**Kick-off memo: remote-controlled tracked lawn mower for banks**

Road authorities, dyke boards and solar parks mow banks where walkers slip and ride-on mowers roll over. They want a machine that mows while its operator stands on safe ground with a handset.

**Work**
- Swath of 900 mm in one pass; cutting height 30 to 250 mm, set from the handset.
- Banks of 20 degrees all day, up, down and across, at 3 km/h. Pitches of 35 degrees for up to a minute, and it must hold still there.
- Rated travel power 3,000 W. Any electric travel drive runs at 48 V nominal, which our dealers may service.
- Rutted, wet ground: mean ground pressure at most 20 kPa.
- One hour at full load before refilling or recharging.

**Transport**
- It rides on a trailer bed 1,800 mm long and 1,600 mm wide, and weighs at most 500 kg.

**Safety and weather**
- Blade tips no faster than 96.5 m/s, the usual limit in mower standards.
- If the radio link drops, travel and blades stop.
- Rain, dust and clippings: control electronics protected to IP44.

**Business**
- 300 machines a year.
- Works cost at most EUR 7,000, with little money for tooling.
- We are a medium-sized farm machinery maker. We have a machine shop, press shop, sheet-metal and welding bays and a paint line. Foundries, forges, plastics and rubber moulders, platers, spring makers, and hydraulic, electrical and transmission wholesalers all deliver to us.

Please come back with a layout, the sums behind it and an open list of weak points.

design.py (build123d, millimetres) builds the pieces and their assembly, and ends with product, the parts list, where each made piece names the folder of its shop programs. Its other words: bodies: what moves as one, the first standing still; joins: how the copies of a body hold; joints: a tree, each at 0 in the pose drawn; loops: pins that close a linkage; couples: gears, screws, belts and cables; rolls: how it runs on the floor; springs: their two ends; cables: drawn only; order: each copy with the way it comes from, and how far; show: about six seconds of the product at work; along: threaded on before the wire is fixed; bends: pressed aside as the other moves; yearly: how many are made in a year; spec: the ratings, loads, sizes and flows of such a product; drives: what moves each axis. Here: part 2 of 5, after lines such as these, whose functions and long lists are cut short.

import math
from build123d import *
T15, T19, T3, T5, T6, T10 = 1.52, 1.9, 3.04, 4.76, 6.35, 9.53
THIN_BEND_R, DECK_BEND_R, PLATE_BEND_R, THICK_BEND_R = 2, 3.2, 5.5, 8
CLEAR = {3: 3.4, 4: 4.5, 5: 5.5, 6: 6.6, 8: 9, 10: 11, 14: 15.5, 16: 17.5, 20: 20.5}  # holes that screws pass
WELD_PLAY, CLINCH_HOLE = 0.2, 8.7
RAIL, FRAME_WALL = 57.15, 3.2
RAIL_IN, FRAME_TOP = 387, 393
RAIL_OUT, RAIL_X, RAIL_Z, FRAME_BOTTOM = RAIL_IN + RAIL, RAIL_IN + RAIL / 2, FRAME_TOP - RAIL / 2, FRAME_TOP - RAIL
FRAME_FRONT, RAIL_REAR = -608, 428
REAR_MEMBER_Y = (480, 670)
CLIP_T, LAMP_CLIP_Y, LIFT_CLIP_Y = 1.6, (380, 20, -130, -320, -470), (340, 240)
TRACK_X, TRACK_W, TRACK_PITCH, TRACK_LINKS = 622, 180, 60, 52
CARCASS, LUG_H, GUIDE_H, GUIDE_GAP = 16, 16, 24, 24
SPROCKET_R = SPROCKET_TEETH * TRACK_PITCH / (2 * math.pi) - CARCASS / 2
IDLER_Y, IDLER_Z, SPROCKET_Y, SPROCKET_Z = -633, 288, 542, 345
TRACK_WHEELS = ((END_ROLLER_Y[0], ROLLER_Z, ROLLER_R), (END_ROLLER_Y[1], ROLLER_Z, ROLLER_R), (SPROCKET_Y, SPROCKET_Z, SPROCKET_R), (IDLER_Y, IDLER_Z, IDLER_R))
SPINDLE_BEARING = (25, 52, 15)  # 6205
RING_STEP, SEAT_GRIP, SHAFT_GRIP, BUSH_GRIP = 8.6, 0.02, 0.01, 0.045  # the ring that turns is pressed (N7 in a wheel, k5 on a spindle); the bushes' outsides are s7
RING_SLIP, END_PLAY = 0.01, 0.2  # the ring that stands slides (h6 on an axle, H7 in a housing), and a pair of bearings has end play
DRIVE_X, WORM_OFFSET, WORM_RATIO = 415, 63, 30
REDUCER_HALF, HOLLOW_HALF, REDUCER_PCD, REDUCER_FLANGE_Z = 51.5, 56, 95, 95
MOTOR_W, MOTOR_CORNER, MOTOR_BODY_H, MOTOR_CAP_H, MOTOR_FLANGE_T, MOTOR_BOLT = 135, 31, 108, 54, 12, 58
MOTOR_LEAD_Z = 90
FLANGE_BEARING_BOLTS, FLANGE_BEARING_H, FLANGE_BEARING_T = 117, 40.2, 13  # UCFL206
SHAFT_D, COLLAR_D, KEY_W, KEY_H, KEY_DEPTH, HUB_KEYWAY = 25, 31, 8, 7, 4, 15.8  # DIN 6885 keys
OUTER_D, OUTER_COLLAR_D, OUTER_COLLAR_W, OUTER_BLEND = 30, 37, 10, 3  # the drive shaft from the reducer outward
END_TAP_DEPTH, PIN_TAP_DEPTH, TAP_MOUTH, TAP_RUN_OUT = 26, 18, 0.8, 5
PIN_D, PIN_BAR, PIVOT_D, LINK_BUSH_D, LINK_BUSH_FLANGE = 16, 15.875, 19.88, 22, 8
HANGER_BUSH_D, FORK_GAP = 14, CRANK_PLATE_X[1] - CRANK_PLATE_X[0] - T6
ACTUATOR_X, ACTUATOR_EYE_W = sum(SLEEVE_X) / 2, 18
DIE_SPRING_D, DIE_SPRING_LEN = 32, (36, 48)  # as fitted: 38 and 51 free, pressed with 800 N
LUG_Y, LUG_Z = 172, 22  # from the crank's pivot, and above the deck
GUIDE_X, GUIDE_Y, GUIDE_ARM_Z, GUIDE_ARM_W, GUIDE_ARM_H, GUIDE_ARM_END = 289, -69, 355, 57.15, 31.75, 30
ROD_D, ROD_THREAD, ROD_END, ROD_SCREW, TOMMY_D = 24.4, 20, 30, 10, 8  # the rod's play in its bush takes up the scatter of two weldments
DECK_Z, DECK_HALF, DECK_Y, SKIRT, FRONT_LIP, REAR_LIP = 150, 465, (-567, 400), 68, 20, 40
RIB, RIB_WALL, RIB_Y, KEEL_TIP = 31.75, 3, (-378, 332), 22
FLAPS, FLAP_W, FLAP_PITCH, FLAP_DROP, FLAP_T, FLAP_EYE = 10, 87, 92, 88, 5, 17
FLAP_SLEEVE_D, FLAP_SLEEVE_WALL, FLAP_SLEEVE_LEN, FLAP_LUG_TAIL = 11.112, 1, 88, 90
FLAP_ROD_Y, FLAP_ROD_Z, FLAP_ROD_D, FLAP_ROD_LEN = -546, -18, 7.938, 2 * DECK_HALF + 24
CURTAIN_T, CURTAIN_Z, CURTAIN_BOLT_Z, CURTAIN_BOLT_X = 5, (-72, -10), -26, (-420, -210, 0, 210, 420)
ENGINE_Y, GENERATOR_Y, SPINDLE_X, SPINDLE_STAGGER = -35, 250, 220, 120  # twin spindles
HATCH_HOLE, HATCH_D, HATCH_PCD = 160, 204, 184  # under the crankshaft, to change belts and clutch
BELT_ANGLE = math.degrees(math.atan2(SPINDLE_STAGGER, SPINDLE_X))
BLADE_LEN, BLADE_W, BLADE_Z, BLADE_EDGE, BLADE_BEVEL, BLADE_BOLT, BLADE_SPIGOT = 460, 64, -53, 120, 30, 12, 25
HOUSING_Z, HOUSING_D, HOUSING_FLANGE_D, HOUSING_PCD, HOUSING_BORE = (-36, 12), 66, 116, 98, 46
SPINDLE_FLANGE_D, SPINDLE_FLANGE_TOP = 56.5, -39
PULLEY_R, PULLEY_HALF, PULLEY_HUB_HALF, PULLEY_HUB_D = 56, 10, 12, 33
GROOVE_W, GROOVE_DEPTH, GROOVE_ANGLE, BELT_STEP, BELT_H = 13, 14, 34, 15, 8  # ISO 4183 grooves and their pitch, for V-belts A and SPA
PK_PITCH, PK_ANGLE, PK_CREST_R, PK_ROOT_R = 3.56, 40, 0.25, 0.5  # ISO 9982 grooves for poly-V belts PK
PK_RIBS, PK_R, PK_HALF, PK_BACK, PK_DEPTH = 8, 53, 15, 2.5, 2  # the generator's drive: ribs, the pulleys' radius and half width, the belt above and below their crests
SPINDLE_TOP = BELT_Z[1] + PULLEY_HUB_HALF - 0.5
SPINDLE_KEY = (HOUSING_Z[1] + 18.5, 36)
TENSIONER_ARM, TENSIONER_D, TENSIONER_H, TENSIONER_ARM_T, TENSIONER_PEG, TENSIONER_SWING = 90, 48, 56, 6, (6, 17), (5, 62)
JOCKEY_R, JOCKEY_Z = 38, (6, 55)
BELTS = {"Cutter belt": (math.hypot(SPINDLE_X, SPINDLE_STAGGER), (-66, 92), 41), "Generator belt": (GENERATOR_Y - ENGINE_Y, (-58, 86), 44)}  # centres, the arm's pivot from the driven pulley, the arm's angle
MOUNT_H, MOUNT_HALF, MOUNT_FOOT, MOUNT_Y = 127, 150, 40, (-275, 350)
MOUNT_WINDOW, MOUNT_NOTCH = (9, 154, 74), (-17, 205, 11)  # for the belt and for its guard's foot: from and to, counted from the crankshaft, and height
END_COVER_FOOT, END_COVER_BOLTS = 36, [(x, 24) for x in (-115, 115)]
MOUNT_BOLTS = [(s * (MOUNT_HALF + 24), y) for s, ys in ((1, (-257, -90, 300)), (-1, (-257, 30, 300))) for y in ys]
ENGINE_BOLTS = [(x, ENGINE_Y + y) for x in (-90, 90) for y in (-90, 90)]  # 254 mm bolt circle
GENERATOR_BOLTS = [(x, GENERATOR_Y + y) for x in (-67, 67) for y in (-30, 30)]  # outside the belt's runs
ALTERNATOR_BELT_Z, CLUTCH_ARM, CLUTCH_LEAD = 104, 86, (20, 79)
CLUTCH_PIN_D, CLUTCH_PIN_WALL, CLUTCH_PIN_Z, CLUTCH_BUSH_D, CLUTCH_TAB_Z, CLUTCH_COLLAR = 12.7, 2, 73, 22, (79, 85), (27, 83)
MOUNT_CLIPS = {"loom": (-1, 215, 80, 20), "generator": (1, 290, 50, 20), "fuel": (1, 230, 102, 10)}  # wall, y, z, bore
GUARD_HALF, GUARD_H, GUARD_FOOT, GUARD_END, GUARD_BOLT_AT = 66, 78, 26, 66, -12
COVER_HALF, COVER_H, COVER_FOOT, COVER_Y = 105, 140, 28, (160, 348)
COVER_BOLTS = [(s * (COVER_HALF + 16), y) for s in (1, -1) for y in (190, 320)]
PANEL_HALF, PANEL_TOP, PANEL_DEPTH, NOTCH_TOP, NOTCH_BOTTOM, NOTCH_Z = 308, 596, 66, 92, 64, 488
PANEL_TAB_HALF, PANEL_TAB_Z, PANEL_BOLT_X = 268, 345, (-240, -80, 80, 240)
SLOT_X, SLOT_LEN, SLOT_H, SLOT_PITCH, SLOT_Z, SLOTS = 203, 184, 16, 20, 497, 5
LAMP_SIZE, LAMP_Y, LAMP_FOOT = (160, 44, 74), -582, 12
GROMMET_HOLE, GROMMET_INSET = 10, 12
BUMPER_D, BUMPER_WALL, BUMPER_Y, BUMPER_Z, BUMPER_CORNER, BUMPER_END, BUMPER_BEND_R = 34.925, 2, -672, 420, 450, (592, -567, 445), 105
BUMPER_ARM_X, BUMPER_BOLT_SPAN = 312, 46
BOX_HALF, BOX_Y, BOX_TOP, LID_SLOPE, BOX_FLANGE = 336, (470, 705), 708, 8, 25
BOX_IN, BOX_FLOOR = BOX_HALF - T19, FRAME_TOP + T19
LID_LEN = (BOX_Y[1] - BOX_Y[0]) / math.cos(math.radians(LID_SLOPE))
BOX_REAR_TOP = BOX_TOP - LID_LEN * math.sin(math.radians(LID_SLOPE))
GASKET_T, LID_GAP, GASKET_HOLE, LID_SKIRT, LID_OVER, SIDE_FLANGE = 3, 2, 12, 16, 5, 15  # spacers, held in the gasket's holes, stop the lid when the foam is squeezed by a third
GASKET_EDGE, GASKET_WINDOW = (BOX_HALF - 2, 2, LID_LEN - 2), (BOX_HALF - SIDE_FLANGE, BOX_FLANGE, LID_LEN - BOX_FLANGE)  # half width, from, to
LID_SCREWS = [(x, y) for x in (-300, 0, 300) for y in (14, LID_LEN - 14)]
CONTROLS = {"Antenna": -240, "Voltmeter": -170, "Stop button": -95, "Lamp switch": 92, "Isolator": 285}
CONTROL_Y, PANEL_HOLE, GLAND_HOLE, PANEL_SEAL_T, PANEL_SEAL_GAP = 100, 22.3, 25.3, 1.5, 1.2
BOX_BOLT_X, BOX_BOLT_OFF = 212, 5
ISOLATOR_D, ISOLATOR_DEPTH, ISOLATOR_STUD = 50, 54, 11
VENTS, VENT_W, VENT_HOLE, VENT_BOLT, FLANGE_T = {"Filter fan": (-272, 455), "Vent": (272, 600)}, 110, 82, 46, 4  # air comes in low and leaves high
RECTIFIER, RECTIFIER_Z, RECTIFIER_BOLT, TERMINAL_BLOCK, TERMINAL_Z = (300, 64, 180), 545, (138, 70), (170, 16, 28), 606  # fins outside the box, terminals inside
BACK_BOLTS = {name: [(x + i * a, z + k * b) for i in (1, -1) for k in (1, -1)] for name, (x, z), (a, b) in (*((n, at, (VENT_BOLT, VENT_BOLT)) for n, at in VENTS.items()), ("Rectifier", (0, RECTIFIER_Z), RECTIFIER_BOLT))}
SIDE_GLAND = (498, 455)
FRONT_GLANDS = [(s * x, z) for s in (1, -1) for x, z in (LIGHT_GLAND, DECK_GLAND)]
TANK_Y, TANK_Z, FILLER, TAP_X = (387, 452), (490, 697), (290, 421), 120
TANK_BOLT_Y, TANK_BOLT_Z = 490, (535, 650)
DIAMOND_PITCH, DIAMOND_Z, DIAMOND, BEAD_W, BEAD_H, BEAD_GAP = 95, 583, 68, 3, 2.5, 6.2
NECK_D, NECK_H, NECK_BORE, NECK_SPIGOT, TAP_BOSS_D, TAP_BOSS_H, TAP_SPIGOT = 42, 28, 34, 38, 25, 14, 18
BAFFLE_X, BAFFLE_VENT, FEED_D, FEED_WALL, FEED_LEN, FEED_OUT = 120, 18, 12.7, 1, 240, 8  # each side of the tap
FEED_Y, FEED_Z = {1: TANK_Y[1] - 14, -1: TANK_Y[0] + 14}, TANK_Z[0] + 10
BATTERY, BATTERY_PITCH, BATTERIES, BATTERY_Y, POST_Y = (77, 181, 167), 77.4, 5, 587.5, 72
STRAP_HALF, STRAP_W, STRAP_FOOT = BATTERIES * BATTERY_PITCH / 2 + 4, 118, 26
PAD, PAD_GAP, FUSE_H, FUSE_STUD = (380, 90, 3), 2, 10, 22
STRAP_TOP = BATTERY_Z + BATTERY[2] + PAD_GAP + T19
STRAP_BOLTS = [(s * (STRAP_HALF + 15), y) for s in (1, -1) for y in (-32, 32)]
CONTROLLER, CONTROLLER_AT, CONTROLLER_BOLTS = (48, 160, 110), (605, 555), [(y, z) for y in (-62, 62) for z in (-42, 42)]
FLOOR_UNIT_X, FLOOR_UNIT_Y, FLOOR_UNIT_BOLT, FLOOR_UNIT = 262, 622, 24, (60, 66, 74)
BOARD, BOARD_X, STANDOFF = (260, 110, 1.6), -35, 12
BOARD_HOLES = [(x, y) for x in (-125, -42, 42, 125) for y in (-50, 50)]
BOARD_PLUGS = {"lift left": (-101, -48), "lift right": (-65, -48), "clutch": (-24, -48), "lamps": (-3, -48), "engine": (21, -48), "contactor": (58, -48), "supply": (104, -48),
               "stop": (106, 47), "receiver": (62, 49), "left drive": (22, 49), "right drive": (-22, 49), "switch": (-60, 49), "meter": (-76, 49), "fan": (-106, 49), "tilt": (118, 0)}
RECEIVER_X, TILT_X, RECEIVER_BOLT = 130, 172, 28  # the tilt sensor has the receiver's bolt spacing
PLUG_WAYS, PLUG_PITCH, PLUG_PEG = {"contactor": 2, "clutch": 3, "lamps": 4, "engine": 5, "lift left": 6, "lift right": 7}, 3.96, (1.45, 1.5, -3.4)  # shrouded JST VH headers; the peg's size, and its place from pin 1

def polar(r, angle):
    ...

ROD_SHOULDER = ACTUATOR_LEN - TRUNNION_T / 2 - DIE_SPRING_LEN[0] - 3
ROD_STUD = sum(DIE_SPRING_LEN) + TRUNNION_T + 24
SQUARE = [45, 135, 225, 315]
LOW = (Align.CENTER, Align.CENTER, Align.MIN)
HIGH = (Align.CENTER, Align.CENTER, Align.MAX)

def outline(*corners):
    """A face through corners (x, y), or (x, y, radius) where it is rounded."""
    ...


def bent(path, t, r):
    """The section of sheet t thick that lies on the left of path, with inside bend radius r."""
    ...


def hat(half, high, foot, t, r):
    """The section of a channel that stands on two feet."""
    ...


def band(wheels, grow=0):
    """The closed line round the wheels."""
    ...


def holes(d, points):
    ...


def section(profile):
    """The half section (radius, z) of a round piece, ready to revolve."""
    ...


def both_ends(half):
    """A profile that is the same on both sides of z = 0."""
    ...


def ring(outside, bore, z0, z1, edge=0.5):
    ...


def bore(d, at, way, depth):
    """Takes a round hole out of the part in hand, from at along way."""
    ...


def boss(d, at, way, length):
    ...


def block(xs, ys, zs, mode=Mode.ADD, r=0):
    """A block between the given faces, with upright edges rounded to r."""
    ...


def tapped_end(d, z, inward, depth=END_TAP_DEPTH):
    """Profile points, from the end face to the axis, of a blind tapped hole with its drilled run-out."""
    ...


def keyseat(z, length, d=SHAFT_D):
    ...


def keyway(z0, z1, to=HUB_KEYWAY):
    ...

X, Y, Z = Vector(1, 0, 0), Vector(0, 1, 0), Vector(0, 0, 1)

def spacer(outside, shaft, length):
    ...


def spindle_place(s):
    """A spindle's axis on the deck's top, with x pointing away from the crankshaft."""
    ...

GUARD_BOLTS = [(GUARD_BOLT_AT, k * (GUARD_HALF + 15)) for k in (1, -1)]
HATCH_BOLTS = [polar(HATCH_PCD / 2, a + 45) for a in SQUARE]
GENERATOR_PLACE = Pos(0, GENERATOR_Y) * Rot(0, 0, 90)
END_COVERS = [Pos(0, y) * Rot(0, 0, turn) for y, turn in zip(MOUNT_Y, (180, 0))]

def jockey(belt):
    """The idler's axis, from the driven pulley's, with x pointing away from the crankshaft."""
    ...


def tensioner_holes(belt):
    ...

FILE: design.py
def make_deck_shell():
    corner = DECK_BEND_R + T3
    x, (y0, y1) = DECK_HALF - corner - 1, (DECK_Y[0] + corner + 1, DECK_Y[1] - corner - 1)
    with BuildPart() as deck:
        extrude(Plane.XZ.offset(-y1) * bent([(DECK_HALF, -SKIRT), (DECK_HALF, 0), (-DECK_HALF, 0), (-DECK_HALF, -SKIRT)], T3, DECK_BEND_R), amount=y1 - y0, dir=-Y)
        extrude(Plane.YZ * bent([(DECK_Y[1], -REAR_LIP), (DECK_Y[1], 0), (DECK_Y[0], 0), (DECK_Y[0], -FRONT_LIP)], T3, DECK_BEND_R), amount=x - T3, both=True)
        with BuildSketch():
            for s in (1, -1):
                with Locations(spindle_place(s)):
                    Circle(HOUSING_D / 2 + 0.25)
                    with Locations(*(polar(HOUSING_PCD / 2, a) for a in SQUARE)):
                        Circle(CLEAR[8] / 2)
                    with Locations(*GUARD_BOLTS):
                        Circle(CLINCH_HOLE / 2)
                    tensioner_holes("Cutter belt")
            with Locations(*(place * Pos(*bolt) for place in END_COVERS for bolt in END_COVER_BOLTS)):
                Circle(CLINCH_HOLE / 2)
            with Locations((0, ENGINE_Y)):
                Circle(HATCH_HOLE / 2)
                with Locations(*HATCH_BOLTS):
                    Circle(CLINCH_HOLE / 2)
            with Locations((GUIDE_X, GUIDE_Y), (-GUIDE_X, GUIDE_Y)):
                Circle(ROD_D / 2 + 0.8)
            with Locations(*MOUNT_BOLTS):
                Circle(CLEAR[8] / 2)
        extrude(amount=-T3, mode=Mode.SUBTRACT)
        bore(CLEAR[8], (-DECK_HALF, FLAP_ROD_Y, FLAP_ROD_Z), X, 2 * DECK_HALF)
        for bolt in CURTAIN_BOLT_X:
            bore(CLEAR[6], (bolt, DECK_Y[1], CURTAIN_BOLT_Z), -Y, T3)
    return deck.part


def make_deck_hatch():
    with BuildPart() as hatch:
        with BuildSketch():
            Circle(HATCH_D / 2)
            holes(CLEAR[6], HATCH_BOLTS)
        extrude(amount=-T3)
    return hatch.part


def make_deck_rib():
    with BuildPart() as rib:
        extrude(Plane.YZ * outline((0, 0), (RIB, 0), (RIB, RIB_WALL), (RIB_WALL, RIB_WALL), (RIB_WALL, RIB), (0, RIB)), amount=DECK_HALF - 8, both=True)
    return rib.part


def make_deck_lug(eye=10.3):
    with BuildPart() as lug:
        with BuildSketch(Plane.YZ):
            add(outline((-22, 0), (22, 0), (15, LUG_Z + 16, 13), (-15, LUG_Z + 16, 13)))
            holes(eye, [(0, LUG_Z)])
        extrude(amount=T6 / 2, both=True)
    return lug.part


def make_inner_deck_lug():
    return make_deck_lug(HANGER_BUSH_D + 0.4)


def make_flap():  # rubber, so that it folds either way on the ground at the lowest cuts; its ledge meets the deck's lip, so it swings inward only
    nose, top, draft = DECK_Y[0] - FLAP_ROD_Y, -FRONT_LIP - FLAP_ROD_Z, 0.5
    with BuildPart() as flap:
        with BuildSketch(Plane.YZ):
            Circle(FLAP_EYE / 2)
            add(outline((0, 0), (0, -FLAP_DROP), (-FLAP_T, draft - FLAP_DROP, 1.5), (-FLAP_T, top - FLAP_T - draft, 2), (nose, top - FLAP_T, 1), (nose, top - 0.1, 1), (-FLAP_T, top + 0.1, 1), (-FLAP_T, 0)))
            holes(FLAP_SLEEVE_D, [(0, 0)])
        extrude(amount=FLAP_W / 2, both=True)
    return flap.part


def make_flap_sleeve():  # bonded in the flap's eye, so that steel runs on the rod and the lugs
    with BuildPart() as sleeve:
        with BuildSketch(Plane.YZ):
            Circle(FLAP_SLEEVE_D / 2)
            holes(FLAP_SLEEVE_D - 2 * FLAP_SLEEVE_WALL, [(0, 0)])
        extrude(amount=FLAP_SLEEVE_LEN / 2, both=True)
    return sleeve.part


def make_flap_lug():  # carries the rod between two flaps, and is set against the deck's lip for welding
    top, lip = -FLAP_ROD_Z - T3, DECK_Y[0] + T3 - FLAP_ROD_Y
    with BuildPart() as lug:
        with BuildSketch(Plane.YZ):
            add(outline((lip, top, DECK_BEND_R + 0.5), (lip, -FRONT_LIP - FLAP_ROD_Z), (-8, -10, 6), (6, -10, 8), (FLAP_LUG_TAIL, top - 5, 2), (FLAP_LUG_TAIL, top)))
            holes(CLEAR[8], [(0, 0)])
        extrude(amount=T3 / 2, both=True)
    return lug.part


def make_flap_rod():
    with BuildPart() as rod:
        Cylinder(FLAP_ROD_D / 2, FLAP_ROD_LEN)
    return rod.part


def make_curtain():
    with BuildPart() as curtain:
        with BuildSketch(Plane.XZ):
            add(outline(*((x, z, 5) for x, z in ((12 - DECK_HALF, CURTAIN_Z[0]), (DECK_HALF - 12, CURTAIN_Z[0]), (DECK_HALF - 12, CURTAIN_Z[1]), (12 - DECK_HALF, CURTAIN_Z[1])))))
            holes(CLEAR[6], [(x, CURTAIN_BOLT_Z) for x in CURTAIN_BOLT_X])
        extrude(amount=CURTAIN_T)
    return curtain.part


def make_curtain_strip():
    with BuildPart() as strip:
        with BuildSketch(Plane.XZ):
            RectangleRounded(2 * DECK_HALF - 24, 26, 3)
            holes(CLEAR[6], [(x, 0) for x in CURTAIN_BOLT_X])
        extrude(amount=T3)
    return strip.part


def make_engine_mount():
    with BuildPart() as mount:
        extrude(Plane.XZ.offset(-MOUNT_Y[1]) * hat(MOUNT_HALF, MOUNT_H, MOUNT_FOOT, T5, PLATE_BEND_R), amount=MOUNT_Y[1] - MOUNT_Y[0], dir=-Y)
        (a, b, high), (c, d, low) = MOUNT_WINDOW, MOUNT_NOTCH
        window = [(c, -1), (d, -1), (d, low), (b, low), (b, high, 8), (a, high, 8), (a, low), (c, low)]
        for s in (1, -1):
            extrude(Plane.YZ * outline(*((ENGINE_Y + s * y, *rest) for y, *rest in window)), amount=2 * MOUNT_HALF, dir=s * X, mode=Mode.SUBTRACT)
        with BuildSketch(Plane.XY.offset(MOUNT_H)):
            with Locations((0, ENGINE_Y)):
                Circle(40.2)
            with Locations(GENERATOR_PLACE):
                Circle(25.2)
                tensioner_holes("Generator belt")
            with Locations(*ENGINE_BOLTS, *GENERATOR_BOLTS, (0, ENGINE_Y - CLUTCH_ARM)):
                Circle(CLEAR[8] / 2)
            with Locations(*COVER_BOLTS):
                Circle(CLINCH_HOLE / 2)
        extrude(amount=-T5, mode=Mode.SUBTRACT)
        for x, y in MOUNT_BOLTS:
            bore(CLEAR[8], (x, y, 0), Z, T5)
        for s, y, z, _ in MOUNT_CLIPS.values():
            bore(4, (s * MOUNT_HALF, y, z), -s * X, T5)
        bore(GROMMET_HOLE, (-MOUNT_HALF, *CLUTCH_LEAD), X, T5)
    return mount.part


def make_belt_guard():  # its open end is cut to the mount's wall and covers the window there
    corner, wide = THIN_BEND_R + T19, GUARD_HALF + GUARD_FOOT
    wall = lambda y: (MOUNT_HALF + 1 - SPINDLE_X + y * math.sin(math.radians(BELT_ANGLE))) / math.cos(math.radians(BELT_ANGLE))
    flat = GUARD_HALF - corner - 1
    near, far = wall(GUARD_HALF), wall(-flat)
    with BuildPart() as guard:
        extrude(Plane.YZ.offset(far) * hat(GUARD_HALF, GUARD_H, GUARD_FOOT, T19, THIN_BEND_R), amount=GUARD_END - far, dir=X)
        extrude(Plane.XZ * bent([(GUARD_END + corner + 1, 2), (GUARD_END + corner + 1, GUARD_H), (0, GUARD_H)], T19, THIN_BEND_R), amount=GUARD_HALF - corner - T19, both=True)
        extrude(outline((far, -flat), (near, flat), (near, wide), (far, wide)), amount=GUARD_H, dir=Z, mode=Mode.SUBTRACT)
        for k in (1, -1):
            for xs in ((far, GUARD_BOLT_AT - 14), (GUARD_BOLT_AT + 14, GUARD_END)):
                block(xs, sorted((k * (GUARD_HALF - T19), k * wide)), (0, corner + T19), Mode.SUBTRACT)
        for x, y in GUARD_BOLTS:
            bore(CLEAR[6], (x, y, 0), Z, T19)
    return guard.part


def make_end_cover():  # shuts one end of the belt tunnel under the engine mount
    with BuildPart() as cover:
        extrude(Plane.YZ * bent([(0, MOUNT_H - 1), (0, 0), (END_COVER_FOOT, 0)], T19, THIN_BEND_R), amount=MOUNT_HALF - 1, both=True)
        for x, y in END_COVER_BOLTS:
            bore(CLEAR[6], (x, y, 0), Z, T19)
    return cover.part


def make_clutch_pin():  # keeps the clutch's field from turning, and lets it float
    with BuildPart() as pin:
        with BuildSketch():
            Circle(CLUTCH_PIN_D / 2)
            holes(CLUTCH_PIN_D - 2 * CLUTCH_PIN_WALL, [(0, 0)])
        extrude(amount=MOUNT_H - T5 - CLUTCH_PIN_Z)
    return pin.part


def make_generator_cover():
    with BuildPart() as cover:
        extrude(Plane.XZ.offset(-COVER_Y[1]) * hat(COVER_HALF, COVER_H, COVER_FOOT, T19, THIN_BEND_R), amount=COVER_Y[1] - COVER_Y[0], dir=-Y)
        for x, y in COVER_BOLTS:
            bore(CLEAR[6], (x, y, 0), Z, T19)
    return cover.part


def make_spindle_housing():
    (low, top), (_, seat, wide) = HOUSING_Z, SPINDLE_BEARING
    r, body, flange, deep = (seat + RING_SLIP) / 2, HOUSING_D / 2, HOUSING_FLANGE_D / 2, wide + END_PLAY / 2
    with BuildPart() as housing:
        revolve(section([(r + 0.5, low), (body - 1, low), (body, low + 1), (body, 0), (flange, 0), (flange, top), (r + 0.5, top), (r, top - 0.8), (r, top - deep),
                         (HOUSING_BORE / 2, top - deep), (HOUSING_BORE / 2, low + deep), (r, low + deep), (r, low + 0.8)]))
        for a in SQUARE:
            bore(8, (*polar(HOUSING_PCD / 2, a), 0), Z, top)
    return housing.part


def make_spindle():
    tight, r, flange, seat, spigot = (SHAFT_D + SHAFT_GRIP) / 2, SHAFT_D / 2 - 0.015, SPINDLE_FLANGE_D / 2, BLADE_Z + T5, BLADE_SPIGOT / 2 - 0.1
    with BuildPart() as spindle:
        revolve(section([*tapped_end(BLADE_BOLT, BLADE_Z + 0.5, 1)[::-1], (spigot - 0.5, BLADE_Z + 0.5), (spigot, BLADE_Z + 1), (spigot, seat), (flange - 0.5, seat), (flange, seat + 0.5), (flange, SPINDLE_FLANGE_TOP - 0.5), (flange - 0.5, SPINDLE_FLANGE_TOP),
                         (COLLAR_D / 2, SPINDLE_FLANGE_TOP), (COLLAR_D / 2, HOUSING_Z[0]), (tight, HOUSING_Z[0]), (tight, HOUSING_Z[1] - 1), (r, HOUSING_Z[1]),
                         (r, SPINDLE_TOP - 1), (r - 1, SPINDLE_TOP), *tapped_end(10, SPINDLE_TOP, -1)]))
        keyseat(*SPINDLE_KEY)
    return spindle.part


def make_bearing_spacer():
    return spacer(COLLAR_D, SHAFT_D, HOUSING_Z[1] - HOUSING_Z[0] - 2 * SPINDLE_BEARING[2])


def make_pulley_spacer():  # clears the key
    with BuildPart() as collar:
        revolve(section(ring(PULLEY_HUB_D + 4, SHAFT_D + 0.2, 0, BELT_STEP, 0.3)))
        revolve(section([(PULLEY_HUB_D / 2, 0), (PULLEY_HUB_D, 0), (PULLEY_HUB_D, 2), (PULLEY_HUB_D / 2 + 2, 2)]), mode=Mode.SUBTRACT)
        keyway(0, BELT_STEP)
    return collar.part


def groove(z, depth=GROOVE_DEPTH):
    floor = GROOVE_W / 2 - depth * math.tan(math.radians(GROOVE_ANGLE / 2))
    return [(PULLEY_R, z + GROOVE_W / 2), (PULLEY_R - depth, z + floor), (PULLEY_R - depth, z - floor), (PULLEY_R, z - GROOVE_W / 2)]


def make_pulley():
    r, hub = SHAFT_D / 2, PULLEY_HUB_D / 2
    with BuildPart() as pulley:
        revolve(section(both_ends([(r, PULLEY_HUB_HALF - 0.3), (r + 0.3, PULLEY_HUB_HALF), (hub, PULLEY_HUB_HALF), (hub + 2, PULLEY_HALF), (PULLEY_R - 0.5, PULLEY_HALF), (PULLEY_R, PULLEY_HALF - 0.5)])))
        revolve(section(groove(0)), mode=Mode.SUBTRACT)
        keyway(-PULLEY_HUB_HALF, PULLEY_HUB_HALF)
    return pulley.part


PK_SLOPE = math.tan(math.radians(PK_ANGLE / 2))
PK_APEX = PK_R + PK_CREST_R / math.sin(math.radians(PK_ANGLE / 2)) - PK_CREST_R  # where two flanks would meet over a crest
PK_GROOVES = [(k - (PK_RIBS - 1) / 2) * PK_PITCH for k in range(PK_RIBS)]


def pk_gap(r):
    """Half the width of a poly-V groove at radius r."""
    return PK_PITCH / 2 - (PK_APEX - r) * PK_SLOPE


def make_generator_pulley():  # one on the crankshaft and one on the generator
    r, root, mouth = SHAFT_D / 2, PK_APEX - PK_PITCH / 2 / PK_SLOPE, PK_GROOVES[-1] + pk_gap(PK_R)
    body = [(PK_R, mouth, PK_CREST_R), (PK_R, PK_HALF - 0.3), (PK_R - 0.3, PK_HALF), (r + 0.3, PK_HALF), (r, PK_HALF - 0.3)]
    grooves = [corner for z in PK_GROOVES for corner in ((PK_APEX, z - PK_PITCH / 2, PK_CREST_R), (root, z, PK_ROOT_R))]
    with BuildPart() as pulley:
        revolve(section([*both_ends(body), *grooves[1:]]))
        keyway(-PK_HALF, PK_HALF)
    return pulley.part


def make_blade(sharp=True):  # turns clockwise seen from above; the trailing edges are ground from below, so it is the same either way up
    x, y = BLADE_W / 2, math.sqrt(BLADE_LEN ** 2 - BLADE_W ** 2) / 2
    heel = x - T5 / math.tan(math.radians(BLADE_BEVEL))
    with BuildPart() as blade:
        with BuildSketch():
            Rectangle(2 * x, 2 * y)
            holes(BLADE_SPIGOT, [(0, 0)])
        extrude(amount=T5)
        for k in (1, -1) if sharp else ():
            for bevel in (outline((k * x, 0), (k * x, T5), (k * heel, T5)), outline((-k * x, T5), (-k * x, 0), (-k * heel, 0))):
                extrude(Plane.XZ.offset(-k * y) * bevel, amount=BLADE_EDGE, dir=-k * Y, mode=Mode.SUBTRACT)
    return blade.part


# ================================================================ lamp panel and bumper
def make_lamp_panel():
    edge = [(PANEL_TAB_HALF, PANEL_TAB_Z, 5), (PANEL_TAB_HALF, FRAME_TOP, 2), (PANEL_HALF, FRAME_TOP, 2), (PANEL_HALF, PANEL_TOP, THIN_BEND_R + T19), (NOTCH_TOP, PANEL_TOP, THIN_BEND_R + T19), (NOTCH_BOTTOM, NOTCH_Z, 1)]
    with BuildPart() as panel:
        with BuildSketch(Plane.XZ):
            add(outline(*edge, *((-x, z, r) for x, z, r in edge[::-1])))
            with Locations(*((s * SLOT_X, SLOT_Z + k * SLOT_PITCH) for s in (1, -1) for k in range(SLOTS))):
                SlotOverall(SLOT_LEN, SLOT_H, mode=Mode.SUBTRACT)
            holes(CLEAR[8], [(x, RAIL_Z) for x in PANEL_BOLT_X])
        extrude(amount=T19)
    return panel.part


def make_lamp_hood():
    with BuildPart() as hood:
        extrude(Plane.XZ * bent([(PANEL_HALF, FRAME_TOP + 0.5), (PANEL_HALF, PANEL_TOP), (NOTCH_TOP, PANEL_TOP), (NOTCH_BOTTOM, NOTCH_Z + 0.5)], T19, THIN_BEND_R), amount=PANEL_DEPTH / 2, both=True)
        for k in (1, -1):
            bore(GROMMET_HOLE, (PANEL_HALF, k * (PANEL_DEPTH / 2 - GROMMET_INSET), FRAME_TOP + GROMMET_INSET), -X, T19)  # the lamp's lead
    return hood.part


def make_lamp_shelf():
    with BuildPart() as shelf:
        with BuildSketch():
            Rectangle(2 * (PANEL_HALF - T19), PANEL_DEPTH)
            holes(CLEAR[8], [(s * SLOT_X, LAMP_Y - FRAME_FRONT - PANEL_DEPTH / 2) for s in (1, -1)])
        extrude(amount=-T19)
    return shelf.part


def bumper_path():
    x, y, z = BUMPER_END
    return [Vector(-x, y - BUMPER_Y, z - BUMPER_Z), Vector(-BUMPER_CORNER, 0, 0), Vector(BUMPER_CORNER, 0, 0), Vector(x, y - BUMPER_Y, z - BUMPER_Z)]


def make_bumper():
    points = bumper_path()
    with BuildPart() as bumper:
        with BuildLine() as path:
            FilletPolyline(*points, radius=BUMPER_BEND_R)
        with BuildSketch(Plane(origin=points[0], z_dir=points[1] - points[0])):
            Circle(BUMPER_D / 2)
            Circle(BUMPER_D / 2 - BUMPER_WALL, mode=Mode.SUBTRACT)
        sweep(path=path.wire())
    return bumper.part


def make_bumper_cap():
    with BuildPart() as cap:
        Cylinder(BUMPER_D / 2 - 0.5, T19, align=LOW)
    return cap.part


def make_bumper_arm():
    foot = FRAME_FRONT - T6 - BUMPER_Y
    with BuildPart() as arm:
        with BuildSketch(Plane.YZ):
            add(outline((foot, RAIL_Z - 20 - BUMPER_Z), (foot, RAIL_Z + 22 - BUMPER_Z), (22, 3), (0, 0), (-14, -17), (14, -58, 30)))
            holes(BUMPER_D + WELD_PLAY, [(0, 0)])
        extrude(amount=T6 / 2, both=True)
    return arm.part


def make_bumper_foot():
    with BuildPart() as foot:
        with BuildSketch(Plane.XZ):
            RectangleRounded(BUMPER_BOLT_SPAN + 28, RAIL - 3, 5)
            holes(CLEAR[8], [(k * BUMPER_BOLT_SPAN / 2, 0) for k in (1, -1)])
        extrude(amount=T6)
    return foot.part


# ================================================================ tank
def beads():
    """The middle, slant and length of each stiffening bead on the tank's face: three interlaced diamonds."""
    side, crossing, stop = DIAMOND * math.sqrt(2), DIAMOND_PITCH / math.sqrt(2), BEAD_W / 2 + 2 * BEAD_H + BEAD_GAP
    for n in (-1, 0, 1):
        for k in (1, -1):
            yield n * DIAMOND_PITCH - k * DIAMOND / 2, DIAMOND_Z + k * DIAMOND / 2, 45, side + BEAD_W
            ends = (0, side) if n == k else (0, crossing, side)  # a falling bead stops short of each one that it meets
            for a, b in zip(ends, ends[1:]):
                x, z = polar(k * (a + b) / 2, -45)
                yield n * DIAMOND_PITCH + x, DIAMOND_Z + k * DIAMOND + z, -45, b - a - 2 * stop

def make_tank_front():  # 8 litres
    (y0, y1), (z0, z1) = TANK_Y, TANK_Z
    with BuildPart() as tank:
        extrude(Plane.YZ * bent([(y1, z1), (y0, z1), (y0, z0), (y1, z0)], T15, THIN_BEND_R), amount=BOX_HALF, both=True)
        for depth, mode in ((0, Mode.ADD), (T15, Mode.SUBTRACT)):
            for x, z, slant, length in beads():
                with BuildSketch(Plane.XZ.offset(-y0 - depth)):
                    with Locations((x, z)):
                        RectangleRounded(length + 2 * BEAD_H, BEAD_W + 2 * BEAD_H, BEAD_H + 1, rotation=slant)
                extrude(amount=BEAD_H, taper=45, mode=mode)
        bore(NECK_SPIGOT + 0.4, (*FILLER, z1), -Z, T15)
        bore(TAP_SPIGOT + 0.4, (TAP_X, FILLER[1], z0), Z, T15)
    return tank.part


def make_tank_back():
    high = TANK_Z[1] - TANK_Z[0] - 2 * T15
    with BuildPart() as back:
        with BuildSketch(Plane.XZ):
            Rectangle(2 * BOX_HALF, high)
            with Locations(*((TAP_X + k * BAFFLE_X, -BAFFLE_VENT) for k in (1, -1))):
                Rectangle(T15 + WELD_PLAY, high, mode=Mode.SUBTRACT)  # the baffles are welded through these slots
        extrude(amount=T15)
    return back.part


# Two baffles wall off a well round the tap. Each outer room feeds the well by a tube that ends at the well's far side: fuel runs in from uphill, and can't run out downhill.
# Across a bank of 20 to 45 degrees the well keeps 0.4 to 1 litre over the tap, five minutes of work or more, and every turn fills it again.
def baffle(feed_y):
    (y0, y1), (z0, z1), inside = TANK_Y, TANK_Z, THIN_BEND_R + 0.2
    front, floor, roof, back = y0 + T15, z0 + T15, z1 - T15, y1 - T15
    with BuildPart() as wall:
        with BuildSketch(Plane.YZ):
            add(outline((front, floor, inside), (y1, floor), (y1, roof - BAFFLE_VENT), (back - 2 * BAFFLE_VENT, roof - BAFFLE_VENT, 3), (back - 2 * BAFFLE_VENT, roof), (front, roof, inside)))
            holes(FEED_D + WELD_PLAY, [(feed_y, FEED_Z)])
        extrude(amount=T15 / 2, both=True)
    return wall.part


def make_left_baffle():
    return baffle(FEED_Y[1])


def make_right_baffle():
    return baffle(FEED_Y[-1])


def make_feed_tube():
    with BuildPart() as tube:
        with BuildSketch():
            Circle(FEED_D / 2)
            holes(FEED_D - 2 * FEED_WALL, [(0, 0)])
        extrude(amount=FEED_LEN)
    return tube.part


def make_tank_end():
    (y0, y1), (z0, z1), ear = TANK_Y, TANK_Z, TANK_BOLT_Y + 16
    with BuildPart() as end:
        with BuildSketch(Plane.YZ):
            add(outline((y0, z0, 3.5), (y1 + 3, z0, 3), (ear, TANK_BOLT_Z[0] - 16, 8), (ear, TANK_BOLT_Z[1] + 16, 8), (y1 + 3, z1, 3), (y0, z1, 3.5)))
            holes(CLEAR[8], [(TANK_BOLT_Y, z) for z in TANK_BOLT_Z])
        extrude(amount=T3 / 2, both=True)
    return end.part


def make_filler_neck():  # M42 x 2 for the cap
    r, inside = NECK_D / 2, NECK_BORE / 2
    with BuildPart() as neck:
        revolve(section([(inside, -3), (NECK_SPIGOT / 2, -3), (NECK_SPIGOT / 2, 0), (r, 0), (r, NECK_H - 1.4), (r - 1.4, NECK_H), (inside, NECK_H)]))
    return neck.part


def make_tap_boss():
    with BuildPart() as socket:
        revolve(section([(6, T15), (TAP_SPIGOT / 2, T15), (TAP_SPIGOT / 2, 0), (TAP_BOSS_D / 2, 0), (TAP_BOSS_D / 2, 0.5 - TAP_BOSS_H), (TAP_BOSS_D / 2 - 0.5, -TAP_BOSS_H), (6, -TAP_BOSS_H)]))
    return socket.part


# ================================================================ control box
LID_PLANE = Pos(0, BOX_Y[0], BOX_TOP) * Rot(-LID_SLOPE, 0, 0)


def on_lid(x, y, z=0):
    return (LID_PLANE * Pos(x, y, z)).position


def make_box_front():
    with BuildPart() as front:
        path = [tuple(on_lid(0, BOX_FLANGE))[1:], (BOX_Y[0], BOX_TOP), (BOX_Y[0], FRAME_TOP), (BOX_Y[1] - T19, FRAME_TOP)]
        extrude(Plane.YZ * bent(path, T19, THIN_BEND_R), amount=BOX_IN, both=True)
        for x, y in LID_SCREWS[::2]:
            bore(CLINCH_HOLE, on_lid(x, y), on_lid(x, y, -1) - on_lid(x, y), T19)
        for x, z in FRONT_GLANDS:
            bore(GLAND_HOLE, (x, BOX_Y[0], z), Y, T19)
        with BuildSketch(Plane.XY.offset(FRAME_TOP)):
            with Locations(*((s * BOX_BOLT_X, y + BOX_BOLT_OFF) for s in (1, -1) for y in REAR_MEMBER_Y)):
                Circle(CLEAR[8] / 2)
            with Locations(*((x, BATTERY_Y + y) for x, y in STRAP_BOLTS)):
                Circle(CLINCH_HOLE / 2)
            with Locations(*((s * FLOOR_UNIT_X, FLOOR_UNIT_Y + k * FLOOR_UNIT_BOLT) for s in (1, -1) for k in (1, -1))):
                Circle(CLEAR[5] / 2)
        extrude(amount=T19, mode=Mode.SUBTRACT)
    return front.part


def make_box_back():
    with BuildPart() as back:
        extrude(Plane.YZ * bent([(BOX_Y[1], FRAME_TOP), (BOX_Y[1], BOX_REAR_TOP), tuple(on_lid(0, LID_LEN - BOX_FLANGE))[1:]], T19, THIN_BEND_R), amount=BOX_IN, both=True)
        for x, y in LID_SCREWS[1::2]:
            bore(CLINCH_HOLE, on_lid(x, y), on_lid(x, y, -1) - on_lid(x, y), T19)
        with BuildSketch(Plane.XZ.offset(-BOX_Y[1])):
            with Locations(*VENTS.values()):
                RectangleRounded(VENT_HOLE, VENT_HOLE, 5)
            with Locations((0, TERMINAL_Z)):
                RectangleRounded(TERMINAL_BLOCK[0] + 2, TERMINAL_BLOCK[2] + 2, 2)
            with Locations(*(bolt for bolts in BACK_BOLTS.values() for bolt in bolts)):
                Circle(CLINCH_HOLE / 2)
        extrude(amount=T19, mode=Mode.SUBTRACT)
    return back.part


def make_box_side():  # the left one; its top edge is folded in to carry the gasket
    r, (start, end) = THIN_BEND_R + T19, (BOX_FLANGE + 0.5, LID_LEN - BOX_FLANGE - 0.5)
    edge = lambda along, down: tuple(on_lid(0, along, -down))[1:]
    with BuildPart() as side:
        with BuildSketch(Plane.YZ):
            add(outline((BOX_Y[0], FRAME_TOP, r), (BOX_Y[1], FRAME_TOP, 1), (BOX_Y[1], BOX_REAR_TOP, r), edge(end + 2, 0), edge(end + 2, r + 2), edge(end, r + 2), edge(end, r),
                        edge(start, r), edge(start, r + 2), edge(start - 2, r + 2), edge(start - 2, 0), (BOX_Y[0], BOX_TOP, r)))
            holes(GLAND_HOLE, [SIDE_GLAND])
            holes(CLEAR[8], [(TANK_BOLT_Y, z) for z in TANK_BOLT_Z])
            holes(CLEAR[5], [(CONTROLLER_AT[0] + y, CONTROLLER_AT[1] + z) for y, z in CONTROLLER_BOLTS])
        extrude(amount=T19 / 2, both=True)
        extrude(LID_PLANE * (Plane.XZ.offset(-end) * bent([(T19 / 2, -r - 1), (T19 / 2, 0), (T19 / 2 - SIDE_FLANGE, 0)], T19, THIN_BEND_R)), amount=end - start, dir=on_lid(0, 0) - on_lid(0, 1))
    return side.part


def make_right_box_side():
    with BuildPart() as side:
        add(mirror(make_box_side(), about=Plane.YZ, mode=Mode.PRIVATE))
    return side.part


def make_lid_gasket():  # closed-cell foam, drawn at its free thickness
    with BuildPart() as gasket:
        for (half, *ys), mode in ((GASKET_EDGE, Mode.ADD), (GASKET_WINDOW, Mode.SUBTRACT)):
            block((-half, half), ys, (0, GASKET_T), mode, 4)
        for x, y in LID_SCREWS:
            bore(GASKET_HOLE, (x, y, 0), Z, GASKET_T)
    return gasket.part


def make_box_lid():
    half, front, rear, low, corner = BOX_HALF + T19 + 1, 2 - LID_OVER, LID_LEN + LID_OVER, T19 - LID_SKIRT, THIN_BEND_R + T19 + 0.5
    with BuildPart() as lid:
        extrude(Plane.YZ * bent([(rear, low), (rear, T19), (front, T19), (front, low)], T19, THIN_BEND_R), amount=half - corner, both=True)
        extrude(Plane.XZ.offset(corner - rear) * bent([(half, low), (half, T19), (-half, T19), (-half, low)], T19, THIN_BEND_R), amount=rear - front - 2 * corner, dir=-Y)
        with BuildSketch():
            with Locations(*LID_SCREWS):
                Circle(CLEAR[6] / 2)
            for name, x in CONTROLS.items():
                with Locations((x, CONTROL_Y)):
                    Circle((ISOLATOR_D + 0.3 if name == "Isolator" else PANEL_HOLE) / 2)
        extrude(amount=T19, mode=Mode.SUBTRACT)
    return lid.part


def make_battery_tray():
    half = BATTERY[1] / 2 + THIN_BEND_R + T19
    with BuildPart() as tray:
        extrude(Plane.YZ * bent([(-half, 22), (-half, 0), (half, 0), (half, 22)], T19, THIN_BEND_R), amount=STRAP_HALF - 6, both=True)
    return tray.part


def strap_posts():
    return [(BOARD_X + x, y) for x, y in BOARD_HOLES] + [(x, k * RECEIVER_BOLT) for x in (RECEIVER_X, TILT_X) for k in (1, -1)]


def make_battery_strap():  # holds the batteries down and carries the board, the receiver and the tilt sensor
    high = STRAP_TOP - BOX_FLOOR
    with BuildPart() as strap:
        extrude(Plane.XZ * hat(STRAP_HALF, high, STRAP_FOOT, T19, THIN_BEND_R), amount=STRAP_W / 2, both=True)
        for x, y in strap_posts():
            bore(4.2, (x, y, high), -Z, T19)
        for x, y in STRAP_BOLTS:
            bore(CLEAR[6], (x, y, 0), Z, T19)
    return strap.part


def make_control_board():
    with BuildPart() as board:
        with BuildSketch():
            RectangleRounded(*BOARD[:2], 3)
            holes(3.2, BOARD_HOLES)
            holes(PLUG_PEG[0], [Vector(BOARD_PLUGS[name]) + Vector((ways - 1) * PLUG_PITCH / 2, 0) + Vector(PLUG_PEG[1:]) for name, ways in PLUG_WAYS.items()])
        extrude(amount=BOARD[2])
    return board.part


# ================================================================ standard parts
HEXAGON = {5: (8, 3.5), 6: (10, 4), 8: (13, 5.3), 10: (16, 6.4), 12: (18, 7.5), 14: (21, 8.8), 16: (24, 10), 20: (30, 12.5)}  # across flats, head height
NUT_HEIGHT = {6: (5.2, 7), 8: (6.8, 9.2), 10: (8.4, 11.4), 12: (10.8, 14.4), 14: (12.8, 17), 16: (14.8, 19.6), 20: (18, 24)}  # plain, with nylon insert
WASHERS = {"Washer M8": (8.4, 16, 1.6), "Washer M20": (21, 37, 3), "Wide washer M8": (8.4, 24, 2), "Wide washer M12": (13, 37, 3),
           "Nylon washer M6": (6.4, 12, 1.6), "Lid spacer": (6.4, 12, LID_GAP), "Blade washer": (12.5, 56, 4), "Tap seal": (12.2, 19, PANEL_SEAL_T), "Lock washer M10": (10.7, 16.6, 2.5)}


def hexagon(flats, z0, z1):
    corner, edge = flats / math.sqrt(3), min(flats * 0.06, 0.4 * (z1 - z0))
    with BuildPart() as prism:
        with BuildSketch(Plane.XY.offset(z0)):
            RegularPolygon(corner, 6)
        extrude(amount=z1 - z0)
        revolve(section([(0, z0), (flats / 2 - 0.01, z0), (corner + 0.01, z0 + edge), (corner + 0.01, z1 - edge), (flats / 2 - 0.01, z1), (0, z1)]), mode=Mode.INTERSECT)
    return prism.part


def shank(d, length):
    return [(d / 2, 0), (d / 2, 0.6 - length), (d / 2 - 0.6, -length), (0, -length)]


def make_bolt(d, length):
    with BuildPart() as bolt:
        add(hexagon(HEXAGON[d][0], 0, HEXAGON[d][1]))
        revolve(section([(0, 0), *shank(d, length)]))
    return bolt.part


def make_screw(d, length, head, high, key, crown):
    """A screw with a hexagon socket: head is its diameter, crown the radius of its top edge."""
    with BuildPart() as screw:
        revolve(section([(0, high), (head / 2, high, crown), (head / 2, 0), *shank(d, length)]))
        with BuildSketch(Plane.XY.offset(high)):
            RegularPolygon(key / math.sqrt(3), 6)
        extrude(amount=-0.55 * high, mode=Mode.SUBTRACT)
    return screw.part


def make_sunk_screw(d, length, head, key):
    with BuildPart() as screw:
        revolve(section([(0, 0), (head / 2, 0), (d / 2, (d - head) / 2), *shank(d, length)[1:]]))
        with BuildSketch():
            RegularPolygon(key / math.sqrt(3), 6)
        extrude(amount=-0.35 * d, mode=Mode.SUBTRACT)
    return screw.part


def make_nut(d, nylon=True):
    flats, (plain, tall) = HEXAGON[d][0], NUT_HEIGHT[d]
    with BuildPart() as nut:
        add(hexagon(flats, 0, plain))
        if nylon:
            revolve(section([(0, plain), (0.47 * flats, plain), (0.47 * flats, tall, 0.1 * flats), (0, tall)]))
        bore(d, (0, 0, 0), Z, tall)
    return nut.part


def make_washer(inside, outside, thick):
    with BuildPart() as washer:
        Cylinder(outside / 2, thick, align=LOW)
        bore(inside, (0, 0, 0), Z, thick)
    return washer.part


def make_ring(bearing, outer):  # the row of balls is a rib on the inner ring, in the outer ring's groove
    inside, outside, wide = bearing
    with BuildPart() as race:
        revolve(section(ring(outside, inside + RING_STEP + 0.4, 0, wide) if outer else ring(inside + RING_STEP, inside, 0, wide)))
        half = wide / 4 + 0.05 * outer
        revolve(section(ring(outside - RING_STEP + 0.4 * outer, inside + 2, wide / 2 - half, wide / 2 + half)), mode=Mode.SUBTRACT if outer else Mode.ADD)
    return race.part


def make_bush(inside, outside, length, flange, thick):
    r = (outside + BUSH_GRIP) / 2
    with BuildPart() as bush:
        revolve(section([(inside / 2, thick), (flange / 2, thick), (flange / 2, 0), (r, 0), (r, thick - length + 0.5), (r - 0.5, thick - length), (inside / 2, thick - length)]))
    return bush.part


def make_key(length):
    with BuildPart() as key:
        with BuildSketch(Plane.YZ.offset(SHAFT_D / 2 - KEY_DEPTH)):
            SlotOverall(length, KEY_W, rotation=90)
        extrude(amount=KEY_H)
    return key.part


def make_rod(d, z0, z1):
    with BuildPart() as rod:
        revolve(section([(0, z0), (d / 2 - 0.6, z0), (d / 2, z0 + 0.6), (d / 2, z1 - 0.6), (d / 2 - 0.6, z1), (0, z1)]))
    return rod.part


def make_clinch_nut():
    with BuildPart() as nut:
        revolve(section([(3, -0.9), (4.35, -0.9), (4.35, 0), (5.5, 0), (5.5, 4), (3, 4)]))
    return nut.part


def make_panel_nut(d):
    with BuildPart() as nut:
        add(hexagon(d + 5, 0, 5))
        bore(d, (0, 0, 0), Z, 5)
    return nut.part


def make_gland(seal):
    with BuildPart() as gland:
        add(hexagon(30, 0, 6))
        revolve(section([(0, -9), (12.5, -9), (12.5, 6), (14, 6), (14, 18, 3), (0, 18)]))
        bore(20, (0, 0, -9), Z, 15)
        for x, y, d in seal:
            bore(d + 0.1, (x, y, 0), Z, 18)
    return gland.part


def make_vent(fan=0):  # the filter mat behind the slats isn't drawn
    """A louvre on the wall at y = 0; fan is the depth of a fan behind it."""
    hood = VENT_HOLE / 2 - 1
    with BuildPart() as vent:
        with BuildSketch(Plane.XZ):
            RectangleRounded(VENT_W, VENT_W, 6)
            holes(CLEAR[6], [(i * VENT_BOLT, k * VENT_BOLT) for i in (1, -1) for k in (1, -1)])
        extrude(amount=-FLANGE_T)
        extrude(Plane.XZ.offset(fan) * outline(*((i * hood, k * hood, 5) for i, k in ((1, 1), (-1, 1), (-1, -1), (1, -1)))), amount=fan + 18, dir=Y)
        bore(2 * hood - 6, (0, -fan, 0), Y, fan + 9)
        for z in range(-34, 30, 11):
            extrude(Plane.YZ * outline((18, z - 3), (18, z + 3), (8, z + 11), (8, z + 5)), amount=hood - 4, both=True, mode=Mode.SUBTRACT)
        if fan:
            boss(32, (0, -fan, 0), Y, fan - 3)
            block((-hood, hood), (-fan, 3 - fan), (-2, 2))
    return vent.part


def make_grommet(wall):
    r = GROMMET_HOLE / 2
    with BuildPart() as grommet:
        revolve(section([(2.75, 2), (r + 2, 2, 1), (r + 2, 0), (r, 0), (r, -wall), (r + 0.8, -wall), (r - 0.5, -wall - 2), (2.75, -wall - 2)]))
    return grommet.part


def clip_eye(d):
    """The middle of a P-clip's eye, from its screw; the cable runs along x."""
    return Vector(0, d / 2 + CLIP_T + 5, d / 2 + CLIP_T)


def make_clip(d, screw):
    eye = clip_eye(d)
    with BuildPart() as clip:
        boss(d + 2 * CLIP_T - 0.4, eye - 5 * X, X, 10)
        block((-5, 5), (-5, eye.Y + d / 4), (0, CLIP_T))
        bore(d + 0.1, eye - 5 * X, X, 10)
        bore(CLEAR[screw], (0, 0, 0), Z, CLIP_T)
    return clip.part


def make_battery_pad():  # drawn at its free thickness
    with BuildPart() as pad:
        Box(*PAD, align=HIGH)
    return pad.part


def make_die_spring(length):
    r, coils = DIE_SPRING_D / 2, round(length / 8)
    with BuildPart() as spring:
        revolve(section(ring(DIE_SPRING_D, 16, 0, length)))
        for k in range(1, coils):
            z = k * length / coils
            revolve(section([(r - 6, z - 1.2), (r, z - 1.2), (r, z + 1.2), (r - 6, z + 1.2)]), mode=Mode.SUBTRACT)
    return spring.part


# ================================================================ bought units
def track_links(phase):
    """Each link's place on the track's inner face, x along it and y outward, phase links on from the hole on the sprocket's rearmost tooth."""
    cord = band(TRACK_WHEELS, CARCASS / 2)
    start = cord.param_at_point((SPROCKET_Y + SPROCKET_R + CARCASS / 2, SPROCKET_Z, 0))
    for k in range(TRACK_LINKS):
        u = (start + (k + phase) / TRACK_LINKS) % 1
        way = -cord.tangent_at(u)
        yield Plane.YZ.location * Pos(cord.position_at(u)) * Rot(0, 0, math.degrees(math.atan2(way.Y, way.X))) * Pos(0, -CARCASS / 2)


def make_track():
    half, gap = TRACK_W / 2, GUIDE_GAP / 2
    root = [(-7, 13), (25, 13), (25, 36), (12, 58), (12, half - 0.5), (-21, half - 0.5), (-21, 49), (-7, 28)]
    crown = [(-2, 17), (20, 17), (20, 34), (7, 56), (7, half - 4), (-16, half - 4), (-16, 51), (-2, 30)]
    lugs, guides = [], []
    for k in (1, -1):
        with BuildPart() as tread:
            loft([Plane.XZ.offset(-y) * outline(*((x * k, z * k) for x, z in plan)) for y, plan in ((CARCASS - 6, root), (CARCASS + LUG_H, crown))])
        lugs.append(tread.part)
        with BuildPart() as tooth:
            loft([Plane.XZ.offset(-y) * outline((-x, k * z0), (x, k * z0), (x, k * z1), (-x, k * z1)) for y, x, z0, z1 in ((3, 13, gap, 30.5), (-GUIDE_H, 6, gap + 1, 21))])
        guides.append(tooth.part)
    hole = Solid.make_box(30, CARCASS + 12, GUIDE_GAP - 2, Plane(origin=(-15, -8, 1 - gap)))
    treads = [p * lug for k, lug in enumerate(lugs) for p in track_links(0.25 + k / 2)]
    with BuildPart() as track:
        with BuildSketch(Plane.YZ):
            add(Face(band(TRACK_WHEELS, CARCASS)))
            add(Face(band(TRACK_WHEELS)), mode=Mode.SUBTRACT)
        extrude(amount=half, both=True)
        add(treads + [p * g for p in track_links(0.5) for g in guides])
        floor = Solid.make_box(TRACK_W, 1200, 10, Plane(origin=(-half, -700, -10)))  # the lugs lie flat where the track meets the ground
        add([floor, *(p * hole for p in track_links(0))], mode=Mode.SUBTRACT)
    return track.part


def octagon(w, corner, r=4):
    a, b = w / 2, w / 2 - corner
    return outline(*((x, y, r) for x, y in ((a, -b), (a, b), (b, a), (-b, a), (-a, b), (-a, -b), (-b, -a), (b, -a))))


MOTOR_BOLTS = [(x, y) for x in (-MOTOR_BOLT, MOTOR_BOLT) for y in (-MOTOR_BOLT, MOTOR_BOLT)]


def make_reducer():
    with BuildPart() as case:
        extrude(Plane.YZ * outline((-72, -72, 8), (102, -72, 8), (102, 72, 8), (-72, 72, 8)), amount=42, both=True)
        for z in range(-54, 55, 12):
            for ys in ((-73, -62), (92, 103)):
                block((-43, 43), ys, (z - 3.5, z + 3.5), Mode.SUBTRACT)
        boss(110, (-REDUCER_HALF, 0, 0), X, 2 * REDUCER_HALF)
        boss(72, (0, WORM_OFFSET, 72), Z, 14)
        block((-MOTOR_W / 2, MOTOR_W / 2), (WORM_OFFSET - MOTOR_W / 2, WORM_OFFSET + MOTOR_W / 2), (REDUCER_FLANGE_Z - 10, REDUCER_FLANGE_Z), r=8)
        bore(104, (-18, 0, 0), X, 36)
        bore(40.1, (-REDUCER_HALF, 0, 0), X, 2 * REDUCER_HALF)
        bore(40, (0, WORM_OFFSET, -40), Z, 80)
        bore(20.1, (0, WORM_OFFSET, -62), Z, 30)
        bore(30.1, (0, WORM_OFFSET, 30), Z, 65)
        bore(60, (0, WORM_OFFSET, REDUCER_FLANGE_Z), -Z, 3.5)
        for x, y in MOTOR_BOLTS:
            bore(8, (x, y + WORM_OFFSET, REDUCER_FLANGE_Z), -Z, 10)
        for s in (1, -1):
            for a in SQUARE:
                bore(8, (s * REDUCER_HALF, *polar(REDUCER_PCD / 2, a)), -s * X, 15)
    return case.part


def make_worm_wheel():
    with BuildPart() as wheel:
        revolve(section(both_ends([(SHAFT_D / 2, HOLLOW_HALF - 0.6), (SHAFT_D / 2 + 0.6, HOLLOW_HALF), (20, HOLLOW_HALF), (20, 17.8), (26, 17.8), (26, 12), (46.5, 12)])))
        keyway(-HOLLOW_HALF, HOLLOW_HALF)
    return wheel.part


def make_worm():
    with BuildPart() as worm:
        revolve(section([(0, -61.8), (10, -61.8), (10, -30), (16, -30), (16, 39.8), (15, 39.8), (15, 90), (9.5, 90), (9.5, 52), (0, 52)]))
        block((0, 12.3), (-3, 3), (54, 90), Mode.SUBTRACT)
    return worm.part


def make_motor():
    with BuildPart() as motor:
        extrude(octagon(MOTOR_W - 4, MOTOR_CORNER), amount=MOTOR_BODY_H)
        with BuildSketch(Plane.XY.offset(MOTOR_FLANGE_T)):
            with PolarLocations(MOTOR_W / 2 - 2, 4):
                with GridLocations(1, 14, 1, 5):
                    Rectangle(6, 5)
        extrude(amount=MOTOR_BODY_H, mode=Mode.SUBTRACT)
        block((-MOTOR_W / 2, MOTOR_W / 2), (-MOTOR_W / 2, MOTOR_W / 2), (0, MOTOR_FLANGE_T), r=8)
        boss(59.9, (0, 0, 0), -Z, 3)
        boss(20, (0, 6 - MOTOR_W / 2, MOTOR_LEAD_Z), -Y, 8)
        bore(20.1, (0, 0, -3), Z, MOTOR_BODY_H - 2)
        bore(61, (0, 0, 15.8), Z, 74.4)
        for x, y in MOTOR_BOLTS:
            bore(CLEAR[8], (x, y, 0), Z, MOTOR_FLANGE_T)
    return motor.part


def make_motor_rotor():
    with BuildPart() as rotor:
        revolve(section([(0, -42), (9, -42), (9.5, -41), (9.5, -4), (10, -4), (10, 16), (30, 16), (30, 90), (10, 90), (10, 102), (0, 102)]))
        block((0, 12), (-3, 3), (-38, -8))
    return rotor.part


def make_motor_cap():
    with BuildPart() as cap:
        extrude(octagon(MOTOR_W + 2, MOTOR_CORNER + 1, 8), amount=MOTOR_CAP_H)
        fillet(cap.edges().group_by(Axis.Z)[-1], 5)
        extrude(octagon(MOTOR_W - 10, MOTOR_CORNER - 2), amount=MOTOR_CAP_H - 3, mode=Mode.SUBTRACT)
        extrude(grille(18, 50, 4, 8).moved(Pos(0, 0, MOTOR_CAP_H)), amount=-3, mode=Mode.SUBTRACT)
        for k in (1, -1):
            boss(9, (0, k * (MOTOR_W / 2 + 1), 10), k * Y, 2.5)
            boss(9, (k * (MOTOR_W / 2 + 1), 0, 10), k * X, 2.5)
    return cap.part


def grille(r0, r1, rings, spokes):
    """The openings of a round fan guard."""
    step = (r1 - r0) / rings
    with BuildSketch() as openings:
        for k in range(rings, 0, -1):
            Circle(r0 + k * step)
            Circle(r0 + (k - 0.55) * step, mode=Mode.SUBTRACT)
        with PolarLocations(r1 / 2 + 2, spokes):
            Rectangle(r1, 4, mode=Mode.SUBTRACT)
    return openings.sketch


def make_flange_bearing():
    half = FLANGE_BEARING_BOLTS / 2
    with BuildPart() as housing:
        extrude(Face(band([(-half, 0, 15.5), (0, -1, 39), (half, 0, 15.5), (0, 1, 39)])), amount=FLANGE_BEARING_T)
        boss(76, (0, 0, 0), Z, 31)
        bore(40.1, (0, 0, 0), Z, 31)
        for x in (-half, half):
            bore(16, (x, 0, 0), Z, FLANGE_BEARING_T)
    return housing.part


def make_bearing_insert():
    with BuildPart() as insert:
        revolve(section(ring(40, OUTER_D, 2, FLANGE_BEARING_H)))
    return insert.part


def make_actuator():  # along -y from its rear eye
    with BuildPart() as case:
        extrude(Plane.YZ * Face(band([(0, 0, 14), (-24, 0, 14)])), amount=ACTUATOR_EYE_W / 2, both=True)
        extrude(Plane.XZ.offset(20) * Face(band([(0, 0, 20), (0, 38, 23)])), amount=42)
        extrude(Plane.XZ.offset(62) * outline((-15, -16, 6), (15, -16, 6), (15, 16, 6), (-15, 16, 6)), amount=225)
        boss(28, (0, -287, 0), -Y, 10)
        bore(PIN_D, (-20, 0, 0), X, 40)
        bore(20.1, (0, -66, 0), -Y, 240)
    return case.part


def make_actuator_motor():
    with BuildPart() as motor:
        revolve(section([(0, 0), (21, 0), (21, 128), (22, 128), (22, 150, 4), (8, 150), (8, 156, 2), (0, 156)]))
    return motor.part


def make_actuator_rod():
    with BuildPart() as rod:
        revolve(section([(0, ROD_SHOULDER - 240), (10, ROD_SHOULDER - 240), (10, ROD_SHOULDER), (6, ROD_SHOULDER), (6, ROD_SHOULDER + ROD_STUD - 1), (5, ROD_SHOULDER + ROD_STUD), (0, ROD_SHOULDER + ROD_STUD)]))
    return rod.part


def make_belt(name, profile):
    """A belt of the section (radius, z) from the driven pulley at the origin, round the back of its idler, to the crankshaft at -x."""
    idler, back = jockey(name), max(r for r, _ in profile)
    with BuildPart() as belt:
        sweep(Plane.YZ * outline(*((-r, z) for r, z in profile)), path=band([(0, 0, back), (idler.X, idler.Y, -JOCKEY_R), (-BELTS[name][0], 0, back)]))
    return belt.part


def make_generator_belt():  # its ribs bear on the grooves' flanks, clear of roots and crests
    tip, back, edge = PK_R - PK_DEPTH, PK_R + PK_BACK, PK_RIBS * PK_PITCH / 2
    ribs = [corner for z in PK_GROOVES for corner in ((PK_APEX, z - PK_PITCH / 2), (tip, z - pk_gap(tip)), (tip, z + pk_gap(tip)))]
    return make_belt("Generator belt", [*ribs, (PK_APEX, edge), (back, edge), (back, -edge)])


def make_tensioner_base():  # holds the spring; a peg keeps it from turning
    peg, at = TENSIONER_PEG
    with BuildPart() as base:
        revolve(section([(0, 0), (TENSIONER_D / 2, 0), (TENSIONER_D / 2, TENSIONER_H - 0.2, 2), (0, TENSIONER_H - 0.2)]))
        boss(peg, (at, 0, 0), -Z, 3)
        bore(20.1, (0, 0, TENSIONER_H), -Z, 26)
        bore(10, (0, 0, 0), Z, END_TAP_DEPTH)
    return base.part


def make_tensioner_arm():  # a spanner on the hexagon swings it back
    top = TENSIONER_H + TENSIONER_ARM_T
    with BuildPart() as arm:
        extrude(Pos(0, 0, TENSIONER_H) * Face(band([(0, 0, 20), (TENSIONER_ARM, 0, 14)])), amount=TENSIONER_ARM_T, dir=Z)
        boss(20, (0, 0, TENSIONER_H), -Z, 25.8)
        boss(17, (TENSIONER_ARM, 0, TENSIONER_H), -Z, TENSIONER_H - JOCKEY_Z[0] - 4)
        add(Pos(TENSIONER_ARM, 0) * hexagon(HEXAGON[10][0], top, top + HEXAGON[10][1]))
    return arm.part


def make_tensioner_wheel(span=JOCKEY_Z):
    with BuildPart() as idler:
        revolve(section(ring(2 * JOCKEY_R, 17.1, *span, 1)))
    return idler.part


# The engine's own origin is on the crankshaft, in its mounting face.
SHROUD_ROWS = ((-372, -95, 105, 150), (-362, -118, 126, 176), (-338, -132, 138, 197), (-290, -140, 144, 212), (-220, -146, 146, 219), (-130, -155, 150, 222), (-40, -160, 155, 222))  # y, x from, x to, top
SHROUD_LOW, SHROUD_R, SHROUD_TOP, SCREEN_R, SCREEN_Z = 122, 170, 222, 117, (240, 271)
OIL_FILLER = (188, 100, 205)
